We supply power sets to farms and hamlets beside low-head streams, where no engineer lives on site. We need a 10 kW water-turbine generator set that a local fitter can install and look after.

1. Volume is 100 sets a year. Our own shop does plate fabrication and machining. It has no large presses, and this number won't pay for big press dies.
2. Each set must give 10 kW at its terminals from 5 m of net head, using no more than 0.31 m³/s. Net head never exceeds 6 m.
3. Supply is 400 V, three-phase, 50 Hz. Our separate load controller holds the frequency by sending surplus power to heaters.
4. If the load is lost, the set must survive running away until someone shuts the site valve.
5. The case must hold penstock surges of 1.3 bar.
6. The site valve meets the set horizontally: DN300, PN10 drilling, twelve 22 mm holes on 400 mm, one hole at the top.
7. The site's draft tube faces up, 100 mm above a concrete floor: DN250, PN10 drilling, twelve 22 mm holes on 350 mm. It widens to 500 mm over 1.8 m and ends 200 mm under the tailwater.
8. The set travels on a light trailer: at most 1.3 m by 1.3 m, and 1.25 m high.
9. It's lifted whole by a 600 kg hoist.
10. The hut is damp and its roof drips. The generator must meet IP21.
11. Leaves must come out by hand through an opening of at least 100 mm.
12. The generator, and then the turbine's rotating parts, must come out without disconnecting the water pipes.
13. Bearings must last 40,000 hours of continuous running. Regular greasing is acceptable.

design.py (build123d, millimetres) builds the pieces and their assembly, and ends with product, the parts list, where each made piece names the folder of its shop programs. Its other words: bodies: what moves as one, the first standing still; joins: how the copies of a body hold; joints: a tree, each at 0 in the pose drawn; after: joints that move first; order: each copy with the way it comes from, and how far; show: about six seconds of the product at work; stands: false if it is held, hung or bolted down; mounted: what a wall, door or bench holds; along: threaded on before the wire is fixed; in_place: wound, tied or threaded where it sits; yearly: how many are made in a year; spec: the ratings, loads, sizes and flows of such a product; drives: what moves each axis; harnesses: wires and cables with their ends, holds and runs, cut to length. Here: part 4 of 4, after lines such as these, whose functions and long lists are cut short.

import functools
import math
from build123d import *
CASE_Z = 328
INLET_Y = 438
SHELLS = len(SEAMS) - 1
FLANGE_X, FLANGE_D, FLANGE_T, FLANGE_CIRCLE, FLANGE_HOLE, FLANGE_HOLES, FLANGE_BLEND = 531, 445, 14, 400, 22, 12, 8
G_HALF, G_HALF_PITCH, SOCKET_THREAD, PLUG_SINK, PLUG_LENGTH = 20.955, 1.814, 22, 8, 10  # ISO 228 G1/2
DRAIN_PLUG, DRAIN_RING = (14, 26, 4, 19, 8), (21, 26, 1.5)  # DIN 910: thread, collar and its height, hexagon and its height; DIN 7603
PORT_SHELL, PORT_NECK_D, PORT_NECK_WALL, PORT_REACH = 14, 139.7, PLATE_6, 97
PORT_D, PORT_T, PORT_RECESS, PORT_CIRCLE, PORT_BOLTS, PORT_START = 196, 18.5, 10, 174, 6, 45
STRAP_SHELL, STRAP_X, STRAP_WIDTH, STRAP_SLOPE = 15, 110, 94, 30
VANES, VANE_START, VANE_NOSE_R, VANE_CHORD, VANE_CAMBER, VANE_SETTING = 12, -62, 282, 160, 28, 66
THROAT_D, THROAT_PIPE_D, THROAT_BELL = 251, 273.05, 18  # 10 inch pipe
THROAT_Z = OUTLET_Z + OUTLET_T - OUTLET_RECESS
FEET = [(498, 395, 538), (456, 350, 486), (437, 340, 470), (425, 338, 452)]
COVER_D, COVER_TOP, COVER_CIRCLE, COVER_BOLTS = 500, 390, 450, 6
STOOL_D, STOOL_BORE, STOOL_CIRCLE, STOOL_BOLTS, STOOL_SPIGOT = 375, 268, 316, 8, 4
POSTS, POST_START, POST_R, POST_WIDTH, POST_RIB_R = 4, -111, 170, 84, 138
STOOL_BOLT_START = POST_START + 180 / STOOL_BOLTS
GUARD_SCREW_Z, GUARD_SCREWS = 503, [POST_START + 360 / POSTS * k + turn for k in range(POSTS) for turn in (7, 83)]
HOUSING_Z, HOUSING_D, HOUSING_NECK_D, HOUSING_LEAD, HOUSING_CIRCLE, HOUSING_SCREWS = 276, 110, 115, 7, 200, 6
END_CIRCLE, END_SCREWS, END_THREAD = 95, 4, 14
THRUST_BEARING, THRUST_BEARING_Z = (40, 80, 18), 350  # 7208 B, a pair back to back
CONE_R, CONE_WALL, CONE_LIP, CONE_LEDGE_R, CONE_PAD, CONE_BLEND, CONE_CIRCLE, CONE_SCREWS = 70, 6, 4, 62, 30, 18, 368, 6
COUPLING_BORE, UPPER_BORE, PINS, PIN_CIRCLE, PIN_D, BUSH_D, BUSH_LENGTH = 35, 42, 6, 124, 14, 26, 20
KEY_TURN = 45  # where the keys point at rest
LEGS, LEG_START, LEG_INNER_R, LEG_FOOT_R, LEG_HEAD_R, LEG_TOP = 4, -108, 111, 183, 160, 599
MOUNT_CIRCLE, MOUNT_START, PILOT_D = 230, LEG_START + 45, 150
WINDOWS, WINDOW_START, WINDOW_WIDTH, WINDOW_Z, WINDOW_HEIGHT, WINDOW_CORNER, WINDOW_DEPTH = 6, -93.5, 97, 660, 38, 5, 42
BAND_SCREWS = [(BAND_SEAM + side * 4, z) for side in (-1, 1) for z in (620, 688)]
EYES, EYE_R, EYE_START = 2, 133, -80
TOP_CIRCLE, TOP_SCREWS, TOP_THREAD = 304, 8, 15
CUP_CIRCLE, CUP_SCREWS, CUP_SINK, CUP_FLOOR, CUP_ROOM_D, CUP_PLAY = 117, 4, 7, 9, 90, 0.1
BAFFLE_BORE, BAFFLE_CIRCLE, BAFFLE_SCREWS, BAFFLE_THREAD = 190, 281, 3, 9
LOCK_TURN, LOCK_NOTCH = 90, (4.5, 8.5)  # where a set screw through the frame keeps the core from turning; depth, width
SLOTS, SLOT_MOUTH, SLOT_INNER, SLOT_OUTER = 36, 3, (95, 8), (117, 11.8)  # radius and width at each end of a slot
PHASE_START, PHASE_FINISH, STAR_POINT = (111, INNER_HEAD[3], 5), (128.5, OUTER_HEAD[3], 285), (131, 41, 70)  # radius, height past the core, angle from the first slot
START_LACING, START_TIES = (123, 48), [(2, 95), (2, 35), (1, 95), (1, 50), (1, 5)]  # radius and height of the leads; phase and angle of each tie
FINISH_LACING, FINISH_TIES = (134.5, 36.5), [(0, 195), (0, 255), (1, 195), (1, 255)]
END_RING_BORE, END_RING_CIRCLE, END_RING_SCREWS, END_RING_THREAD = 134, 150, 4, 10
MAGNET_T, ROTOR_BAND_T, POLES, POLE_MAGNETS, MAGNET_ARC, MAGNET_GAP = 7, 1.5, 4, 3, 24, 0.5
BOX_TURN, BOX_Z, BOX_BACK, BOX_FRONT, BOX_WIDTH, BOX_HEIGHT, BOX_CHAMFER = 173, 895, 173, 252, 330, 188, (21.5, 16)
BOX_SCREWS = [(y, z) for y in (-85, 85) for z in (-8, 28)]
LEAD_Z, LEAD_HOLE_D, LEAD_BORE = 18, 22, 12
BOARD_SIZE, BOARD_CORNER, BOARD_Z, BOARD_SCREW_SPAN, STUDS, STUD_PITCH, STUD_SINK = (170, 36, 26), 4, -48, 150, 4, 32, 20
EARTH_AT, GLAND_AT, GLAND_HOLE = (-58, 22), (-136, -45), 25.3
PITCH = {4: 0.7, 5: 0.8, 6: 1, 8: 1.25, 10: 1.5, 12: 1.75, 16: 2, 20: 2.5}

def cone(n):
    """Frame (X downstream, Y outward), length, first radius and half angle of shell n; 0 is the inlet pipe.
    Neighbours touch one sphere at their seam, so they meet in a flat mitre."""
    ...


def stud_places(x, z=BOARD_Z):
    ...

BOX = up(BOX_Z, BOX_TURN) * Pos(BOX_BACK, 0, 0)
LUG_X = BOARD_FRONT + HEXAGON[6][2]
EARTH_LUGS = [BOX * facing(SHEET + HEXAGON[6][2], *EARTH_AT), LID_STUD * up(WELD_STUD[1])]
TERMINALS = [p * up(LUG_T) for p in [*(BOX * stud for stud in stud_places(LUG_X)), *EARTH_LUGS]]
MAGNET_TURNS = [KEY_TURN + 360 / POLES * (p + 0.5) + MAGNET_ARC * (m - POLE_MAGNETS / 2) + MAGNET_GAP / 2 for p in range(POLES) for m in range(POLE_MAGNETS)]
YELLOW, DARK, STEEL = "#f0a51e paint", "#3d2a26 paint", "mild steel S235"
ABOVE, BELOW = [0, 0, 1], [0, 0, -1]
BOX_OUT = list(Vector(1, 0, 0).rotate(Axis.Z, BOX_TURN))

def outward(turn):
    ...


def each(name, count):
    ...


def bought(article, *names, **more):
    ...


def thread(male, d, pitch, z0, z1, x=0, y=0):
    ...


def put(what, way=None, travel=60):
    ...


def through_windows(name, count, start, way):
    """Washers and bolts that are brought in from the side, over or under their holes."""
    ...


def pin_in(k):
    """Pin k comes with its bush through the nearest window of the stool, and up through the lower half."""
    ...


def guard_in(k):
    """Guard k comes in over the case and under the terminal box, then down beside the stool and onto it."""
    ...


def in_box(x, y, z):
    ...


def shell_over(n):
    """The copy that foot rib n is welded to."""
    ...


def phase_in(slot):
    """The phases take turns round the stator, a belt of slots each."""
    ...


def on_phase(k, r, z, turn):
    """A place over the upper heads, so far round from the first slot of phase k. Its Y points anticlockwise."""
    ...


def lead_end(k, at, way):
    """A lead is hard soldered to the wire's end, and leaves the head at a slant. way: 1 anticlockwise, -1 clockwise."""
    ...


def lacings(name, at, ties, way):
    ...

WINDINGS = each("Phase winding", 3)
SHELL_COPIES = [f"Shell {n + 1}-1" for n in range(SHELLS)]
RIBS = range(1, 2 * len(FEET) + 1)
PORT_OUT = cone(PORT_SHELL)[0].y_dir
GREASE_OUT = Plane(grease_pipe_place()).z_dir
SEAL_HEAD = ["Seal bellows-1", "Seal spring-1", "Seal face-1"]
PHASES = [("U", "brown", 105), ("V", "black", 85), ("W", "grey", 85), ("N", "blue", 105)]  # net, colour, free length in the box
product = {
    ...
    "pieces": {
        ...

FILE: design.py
        **bought("socket pipe plug DIN 906 R1/2", "Gauge plug", material="stainless steel 304", finish="stainless steel", grams=22, threads=[thread(True, G_HALF, G_HALF_PITCH, 0, -PLUG_LENGTH)]),
        **bought("hexagon head plug DIN 910 G1/2", "Drain plug", material="stainless steel 304", finish="stainless steel", grams=74, threads=[thread(True, G_HALF, G_HALF_PITCH, 0, -DRAIN_PLUG[0])]),
        **bought("lifting eye bolt DIN 580 M16", "Eye bolt", material=STEEL, finish=YELLOW, grams=280, threads=[thread(True, 16, PITCH[16], 0, -27)]),
        **bought("rubber sleeve grommet 12 x 22 x 30", "Lead bush", material="rubber EPDM", finish="black rubber", grams=16),
        **bought("cable gland M25 x 1.5", "Cable gland", material="PA6", finish="black plastic", grams=18, threads=[thread(True, 25, 1.5, 0, -10)]),
        **bought("gland locknut M25 x 1.5", "Gland nut", material="PA6", finish="black plastic", grams=3, threads=[thread(False, 25, 1.5, 0, 5)]),
    },
    "bodies": {
        "case": ["Lower stay ring-1"],
        # Turbine shaft and rotor each run in their own bearings, and the coupling's bushes give a little; they are one body here
        "shaft line": ["Turbine shaft-1", "Guide bearing inner-1", "Turbine circlip-1", *each("Thrust bearing inner", 2), "Locknut-1", "Slinger-1", *SEAL_HEAD,
                       "Runner key-1", "Runner-1", "Runner washer-1", "Runner nut-1", "Spinner-1", "Coupling key-1", "Lower coupling half-1", "Long set screw-1",
                       *each("Coupling pin", PINS), *each("Coupling bush", PINS), "Upper coupling half-1", "Generator key-1", *each("Set screw", 2),
                       "Rotor shaft-1", "Core key-1", "Rotor core-1", *each("Pole spacer", POLES), *each("Magnet", len(MAGNET_TURNS)), "Rotor band-1", *each("End ring", 2), *each("End ring screw", 2 * END_RING_SCREWS),
                       "Fan key-1", "Fan-1", "Lower bearing inner-1", "Rotor circlip-1", "Upper bearing inner-1"],
    },
    "joins": [
        # MIG seams of the case, ground flush between the shells
        *[[vane, ring, "weld"] for vane in [*each("Guide vane", VANES), "Well pipe-1"] for ring in ("Lower stay ring-1", "Upper stay ring-1")],
        *[[shell, ring, "weld"] for shell in ["Inlet pipe-1", *SHELL_COPIES] for ring in ("Lower stay ring-1", "Upper stay ring-1")],
        *[[a, b, "weld"] for a, b in zip(["Inlet pipe-1", *SHELL_COPIES], [*SHELL_COPIES, "Inlet pipe-1"])],
        ["Throat-1", "Lower stay ring-1", "weld"], ["Outlet flange-1", "Throat-1", "weld"],
        ["Inlet flange-1", "Inlet pipe-1", "weld"], ["Gauge socket-1", "Inlet pipe-1", "weld"], ["Drain socket-1", "Inlet pipe-1", "weld"],
        ["Port neck-1", f"Shell {PORT_SHELL}-1", "weld"], ["Port flange-1", "Port neck-1", "weld"],
        ["Tail strap-1", f"Shell {STRAP_SHELL}-1", "weld"], ["Tail strap-1", "Upper stay ring-1", "weld"],
        *[[f"Foot rib {n}-1", other, "weld"] for n in RIBS for other in (shell_over(n), f"Foot plate-{(n + 1) // 2}", f"Foot web-{(n + 1) // 2}")],
        *[[web, plate, "weld"] for web, plate in zip(each("Foot web", len(FEET)), each("Foot plate", len(FEET)))],
        # MIG fillets of stool, base and box bracket; TIG stitches inside the cowl
        *[[f"{part}-{k + 1}", ring, "weld"] for k in range(POSTS) for part in ("Stool post", "Stool rib") for ring in ("Stool lower ring-1", "Stool upper ring-1")],
        *[[rib, post, "weld"] for rib, post in zip(each("Stool rib", POSTS), each("Stool post", POSTS))],
        *[[part, ring, "weld"] for part in [*each("Base leg", LEGS), "Base guard-1"] for ring in ("Base ring-1", "Base plate-1")],
        ["Box bracket-1", "Frame-1", "weld"], ["Cowl-1", "Cowl lid-1", "weld"],
        ["Lid earth stud-1", "Box lid-1", "weld"],  # by capacitor discharge
        *[[part, "Turbine shaft-1", "press"] for part in ("Guide bearing inner-1", *each("Thrust bearing inner", 2), "Slinger-1", "Seal bellows-1")],
        ["Seal cup-1", "Seal plate-1", "press"], ["Lip seal-1", "Bearing cap-1", "press"], *[[seal, "Bearing housing-1", "press"] for seal in each("Lower lip seal", 2)],
        *[[bush, pin, "press"] for bush, pin in zip(each("Coupling bush", PINS), each("Coupling pin", PINS))],
        *[[part, "Rotor shaft-1", "press"] for part in ("Rotor core-1", "Lower bearing inner-1", "Upper bearing inner-1")],
        *[[magnet, other, "glue"] for magnet in each("Magnet", len(MAGNET_TURNS)) for other in ("Rotor core-1", "Rotor band-1")],
        *[[spacer, "Rotor core-1", "glue"] for spacer in each("Pole spacer", POLES)],
        ["Stator core-1", "Frame-1", "press"],
        *[[liner, other, "glue"] for k, liner in enumerate(each("Slot liner", SLOTS)) for other in ("Stator core-1", phase_in(k))],
        *[[separator, WINDINGS[k % 3], "glue"] for k, separator in enumerate(each("Phase separator", 6))],
        *[[wedge, "Stator core-1", "glue"] for wedge in each("Slot wedge", SLOTS)],
        *[[nut, "Box base-1", "press"] for nut in each("Clinch nut", 2)], ["Lead bush-1", "Frame-1", "press"],
        *[[strip, "Box base-1", "glue"] for strip in each("Lid seal", 2)],
    ],
    "joints": [{"name": "runner", "type": "hinge", "on": "case", "moves": "shaft line", "at": [0, 0, THRUST_BEARING_Z], "axis": BELOW}],
    # The drive is water: 0.28 m3/s at 5 m of net head give 11 kW on the shaft at 1500 r/min, and the rated 10 kW at the studs; 0.27 m3/s at 4.5 m give 10 and 9.3.
    # This needs the site's draft tube on the outlet flange: a cone from 251 to 500 over 1800, ending 200 under the tailwater. Only the site's valve stops the runner.
    "drives": [{"joint": "runner", "by": ["Throat-1", "Runner-1"], "rated": 70, "peak": 130, "speed": 9000, "brake": False}],
    "stands": False,
    "mounted": each("Foot plate", len(FEET)),
    # Tighten cover bolts to 120 N m, port bolts and coupling pins to 20, the runner nut to 80 and the spinner to 60.
    # Set screws, socket screws, baffle screws and coupling pins go in with thread-locking compound, which is listed as no join
    "order": [
        put("Lower stay ring-1"), put(each("Guide vane", VANES), ABOVE), put("Upper stay ring-1", ABOVE), put("Well pipe-1", ABOVE, 140),
        put("Throat-1", BELOW), put("Outlet flange-1", BELOW),
        *[put(f"Shell {n}-1", cone(n)[0].y_dir, 200) for n in range(SHELLS, 0, -1)],
        put("Inlet pipe-1", [0, -1, 0], 250), put("Inlet flange-1", [1, 0, 0]), put("Gauge socket-1", ABOVE), put("Drain socket-1", BELOW),
        put("Port neck-1", PORT_OUT), put("Port flange-1", PORT_OUT), put("Tail strap-1", ABOVE),
        put([f"Foot rib {n}-1" for n in RIBS], BELOW), put(each("Foot web", len(FEET)), BELOW, 200), put(each("Foot plate", len(FEET)), BELOW),
        put("Gauge plug-1", ABOVE), put("Drain ring-1", BELOW, 30), put("Drain plug-1", BELOW, 30), put("Port gasket-1", PORT_OUT), put("Port cover-1", PORT_OUT),
        put(each("Port plain washer", PORT_BOLTS), PORT_OUT), put(each("Port washer", PORT_BOLTS), PORT_OUT), put(each("Port bolt", PORT_BOLTS), PORT_OUT),

        {"group": "seal plate", "steps": [put("Seal plate-1"), put(["Seal seat-1", "Seal cup-1"], BELOW), put("Seal plate O-ring-1", ABOVE)]},
        {"group": "housing", "steps": [put("Bearing housing-1"), put("Grease relief valve-1", ABOVE)]},
        {"group": "bearing cap", "steps": [put("Bearing cap-1"), put("Cap O-ring-1", BELOW), put("Lip seal-1", BELOW)]},
        {"group": "grease pipe", "steps": [put("Grease pipe-1"), put("Grease nipple-1", GREASE_OUT)]},
        *[{"group": f"pin {k}", "steps": [put(f"Coupling pin-{k}"), put(f"Coupling bush-{k}", ABOVE)]} for k in range(1, PINS + 1)],
        {"group": "turbine", "steps": [
            put("Turbine shaft-1"), put(["Guide bearing inner-1", "Guide bearing outer-1"], BELOW, 200), put("Turbine circlip-1", BELOW, 200),
            # The lower lip seals stand back to back with grease between them: the first faces the bearings, the second the leakage
            put("@housing", ABOVE, 280), put("Housing circlip-1", BELOW, 200), *[put(seal, BELOW, 200) for seal in each("Lower lip seal", 2)], put("Slinger-1", BELOW, 200),
            *[put([f"Thrust bearing inner-{k}", f"Thrust bearing outer-{k}"], ABOVE, 200) for k in (1, 2)], put("Locknut-1", ABOVE, 170),
            put("@seal plate", BELOW, 180), put(each("Seal plate screw", END_SCREWS), BELOW),
            put("Housing O-ring-1", BELOW, 260), put("Head cover-1", BELOW, 280), put(each("Housing screw", HOUSING_SCREWS), ABOVE),
            put("@bearing cap", ABOVE, 170), put(each("Cap screw", END_SCREWS), ABOVE),
            put("Flow cone-1", BELOW, 250), put(each("Cone screw", CONE_SCREWS), BELOW),
            put(SEAL_HEAD, BELOW, 150), put("Runner key-1", outward(KEY_TURN)), put("Runner-1", BELOW, 120),
            put("Runner washer-1", BELOW), put("Runner nut-1", BELOW), put("Spinner-1", BELOW),
            put("Coupling key-1", outward(KEY_TURN)), put("Lower coupling half-1", ABOVE, 100), put("Long set screw-1", outward(KEY_TURN))]},
        put("Cover gasket-1", ABOVE, 150), put("@turbine", ABOVE, 400), put(each("Cover washer", COVER_BOLTS), ABOVE), put(each("Cover bolt", COVER_BOLTS), ABOVE),
        {"group": "stool", "steps": [put("Stool lower ring-1"), put(each("Stool post", POSTS), ABOVE), put(each("Stool rib", POSTS), ABOVE, 110), put("Stool upper ring-1", ABOVE)]},
        put("@stool", ABOVE, 220), *through_windows("Stool", STOOL_BOLTS, STOOL_BOLT_START, ABOVE),

        {"group": "box base", "steps": [
            put("Box base-1"), put("Clinch nut-1", outward(BOX_TURN + 90), 20), put("Clinch nut-2", outward(BOX_TURN - 90), 20),
            put("Cable gland-1", outward(BOX_TURN + 180)), put("Gland nut-1", BOX_OUT), put("Lid seal-1", ABOVE), put("Lid seal-2", BELOW)]},
        {"group": "terminal board", "steps": [put("Terminal board-1"), put(each("Terminal stud", STUDS), outward(BOX_TURN + 180)), put(each("Stud nut", STUDS), BOX_OUT)]},
        {"group": "stator", "steps": [
            put("Frame-1"), put("Box bracket-1", BOX_OUT), put("Stator core-1", ABOVE, 200), put("Long set screw-2", outward(LOCK_TURN)), put(each("Slot liner", SLOTS), ABOVE, 200),
            # The coils are wound on formers and fed in through the slots' mouths, and the separators slipped between their heads
            *[{"put": [winding], "in_place": "wound"} for winding in WINDINGS], {"put": each("Phase separator", 6), "in_place": "threaded"}, put(each("Slot wedge", SLOTS), ABOVE, 200),
            put("@box base", BOX_OUT), put(each("Box screw", len(BOX_SCREWS)), BOX_OUT), put("Lead bush-1", BOX_OUT),
            put("Earth stud-1", BOX_OUT), put(f"Stud nut-{STUDS + 1}", BOX_OUT), put("@terminal board", BOX_OUT), put(each("Board screw", 2), BOX_OUT),
            put(each("Terminal washer", STUDS + 1), BOX_OUT), put(each("Terminal nut", STUDS + 1), BOX_OUT)]},
        {"group": "rotor", "steps": [
            put("Rotor shaft-1"), put(["Core key-1", "Fan key-1"], outward(KEY_TURN)), put("Rotor core-1", ABOVE, 220),
            *[put(spacer, outward(KEY_TURN + 360 / POLES * k)) for k, spacer in enumerate(each("Pole spacer", POLES))],
            *[put(f"Magnet-{k + 1}", outward(turn + MAGNET_ARC / 2)) for k, turn in enumerate(MAGNET_TURNS)], {"put": ["Rotor band-1"], "in_place": "wound"},
            put("End ring-1", ABOVE, 120), put(each("End ring screw", END_RING_SCREWS), ABOVE), put("End ring-2", BELOW, 300), put(each("End ring screw", 2 * END_RING_SCREWS)[END_RING_SCREWS:], BELOW),
            put("Fan-1", BELOW, 220), put("Set screw-2", outward(KEY_TURN)),  # the whole rotor is now balanced to G2.5, at its two end rings
            put(["Upper bearing inner-1", "Upper bearing outer-1"], ABOVE)]},
        {"group": "base", "steps": [put("Base ring-1"), put(each("Base leg", LEGS), ABOVE), put("Base guard-1", ABOVE, 100), put("Base plate-1", ABOVE)]},
        {"group": "cowl", "steps": [put("Cowl-1"), put("Cowl lid-1", ABOVE)]},
        {"group": "generator", "steps": [
            put("Lower shield-1"), put("@rotor", ABOVE, 250), put(["Lower bearing inner-1", "Lower bearing outer-1"], BELOW, 120), put("Rotor circlip-1", BELOW, 100),
            put("Bearing cup-1", BELOW, 130), put(each("Cup screw", CUP_SCREWS), BELOW, 90), put("Air baffle-1", ABOVE, 300), put(each("Baffle screw", BAFFLE_SCREWS), ABOVE),
            # The magnets pull sideways with up to 1.6 kN. In the assembly stand a centre holds the rotor's upper end, and the stator slides down three guide rods in its M8 threads;
            # brass strips 1.2 thick keep the air gap until the upper shield is on, and are drawn out through its air holes. These are the fitter's tools
            put("@stator", ABOVE, 300), put(each("Lower shield screw", WINDOWS), BELOW, 120),
            put("Wave washer-1", ABOVE), put("Upper shield-1", ABOVE), put(each("Upper shield screw", TOP_SCREWS), ABOVE),
            put("Vent band-1", BELOW, 230), *[put(f"Band screw-{k + 1}", outward(turn)) for k, (turn, _) in enumerate(BAND_SCREWS)],
            put("Generator key-1", outward(KEY_TURN)), put("@base", BELOW, 140), *through_windows("Mount", LEGS, MOUNT_START, BELOW),
            put("Upper coupling half-1", BELOW, 80), put("Set screw-1", outward(KEY_TURN)),
            put("@cowl", ABOVE, 120), put(each("Eye bolt", EYES), ABOVE)]},
        put("@generator", ABOVE, 120), *through_windows("Base", STOOL_BOLTS, STOOL_BOLT_START, ABOVE), *[pin_in(k) for k in range(1, PINS + 1)],
        *[guard_in(k) for k in range(1, POSTS + 1)],
        *[put(f"Guard screw-{k + 1}", outward(turn)) for k, turn in enumerate(GUARD_SCREWS)], put("@grease pipe", GREASE_OUT, 170),

        {"group": "box lid", "steps": [  # its washer and nut go on over the earth lead's lug only as the lid is hung
            put("Box lid-1"), *[put(copy, outward(BOX_TURN + 180)) for copy in ("Lid earth stud-1", f"Terminal washer-{len(TERMINALS)}", f"Terminal nut-{len(TERMINALS)}")],
            put("Rating plate-1", BOX_OUT), put(each("Rivet", 4), BOX_OUT)]},
        put("@box lid", BOX_OUT, 100), put("Lid screw-1", outward(BOX_TURN - 90)), put("Lid screw-2", outward(BOX_TURN + 90)),
    ],

    # Source: the three phase windings, 400 V in star, 50 Hz, 14.4 A at 10 kW, 18 A at most. Their starts U1, V1 and W1 are laced clockwise round the upper heads
    # and end on the studs U, V and W; their finishes are laced the other way to the star point, from which N comes out.
    # The site's cable (5 x 4 mm2) comes through the gland to these and the earth stud, whose nut bears on bare metal; the lid has its own earth lead.
    # Load controller and protection stand apart: a sensitive breaker, still to be chosen once the sustained short-circuit current is measured
    # (by estimate only 52 A; a 16 A breaker of curve Z would trip at once by 48 A); a 30 mA RCD;
    # and an overvoltage relay that cuts the farm off through a contactor. Only the site's valve ends a runaway or a fault ahead of the breaker.
    # Magnets allow no voltage control: inductive loads need capacitors, and runaway gives up to 1090 V, so the winding is tested at 3.2 kV and the cable is of the 0.6/1 kV class.
    "harnesses": [{
        "name": "Stator leads", "after": "Board screw-1",
        "ends": {**{f"{phase}1": lead_end(k, PHASE_START, -1) for k, phase in enumerate("UVW")},
                 **{f"{phase}2": lead_end(k, PHASE_FINISH, 1) for k, phase in enumerate("UVW")},
                 "star": {"by": "splice", "at": list(on_phase(0, *STAR_POINT).origin), "along": list(on_phase(0, *STAR_POINT).y_dir)},
                 **{phase: {"on": f"Terminal stud-{k + 1}", "by": "ring M6", "at": list((BOX * stud).position), "out": ABOVE, "row": BOX_OUT}
                    for k, ((phase, _, _), stud) in enumerate(zip(PHASES, stud_places(LUG_X)))}},
        "holds": {**lacings("start", START_LACING, START_TIES, -1), **lacings("finish", FINISH_LACING, FINISH_TIES, 1),
                  "bush": {"by": "Lead bush-1", "at": in_box(-5, 0, LEAD_Z), "along": BOX_OUT}},
        "runs": [["U1", 66, "start 1", 132, "start 2", 132, "start 3", 99, "start 4", 99, "start 5", 100, "bush"], ["W1", 66, "start 3"], ["V1", 105, "bush"],
                 ["W2", 73, "finish 1", 144, "finish 2", 144, "finish 3", 144, "finish 4", 132, "star", 77, "bush"], ["U2", 73, "finish 3"], ["V2", 60, "star"],
                 *[["bush", length, phase] for phase, _, length in PHASES]],
        "wires": [*[[phase, f"{phase}1.1", f"{phase}.1", f"4 mm2 silicone {colour}", 18] for phase, colour, _ in PHASES[:3]],
                  *[["N", f"{end}.1", "star.1", "4 mm2 silicone blue", 18] for end in ("U2", "V2", "W2", "N")]]}, {
        "name": "Lid earth", "after": "Board screw-1",
        "ends": {end: {"on": stud, "by": "ring M6", "at": list(lug.position), "out": outward(BOX_TURN - 90), "row": list(Plane(lug).z_dir)}
                 for end, stud, lug in zip(("frame", "lid"), ("Earth stud-1", "Lid earth stud-1"), EARTH_LUGS)},
        "runs": [["frame", 145, "lid"]],
        "wires": [["PE", "frame.1", "lid.1", "4 mm2 silicone green-yellow"]]}],
    "show": [{"move": {"runner": 180}, "seconds": 1.5}, {"move": {"runner": 1800}, "seconds": 4.5, "steady": True}],
    "spec": {
        "grams": 450000,
        "size": [None, None, 1120],
        "volts": 400, "amps": 18, "hz": 50, "watts": 10000, "watts_lost": 750, "ka": 0.15, "cooling": "IC01", "ip": "IP21",
        "loads": [{"joint": "runner", "newton_metres": 130}, {"on": "Runner-1", "newtons": 3000, "way": BELOW}, {"in": "Inlet pipe-1", "bar": 1.5},
                  *[{"on": eye, "newtons": 2450, "way": ABOVE} for eye in each("Eye bolt", EYES)],
                  *[{"on": eye, "newtons": 3450, "way": list((Vector(ABOVE) - Vector(outward(EYE_START + 180 * k))).normalized())} for k, eye in enumerate(each("Eye bolt", EYES))]],
        "flows": [{"of": "water", "bar": 0.6, "in": [FLANGE_X, -INLET_Y, CASE_Z], "out": [THROAT_D / 3, 0, THROAT_Z]}],
        "mates": [["Inlet flange-1", "PCD 400"], ["Outlet flange-1", "PCD 350"], ["Gauge socket-1", "G1/2"],
                  ["Terminal stud-1", "stud M6"], ["Earth stud-1", "stud M6"], ["Box base-1", "gland hole M25", in_box(0, *GLAND_AT), outward(BOX_TURN + 180)]],
    },
}
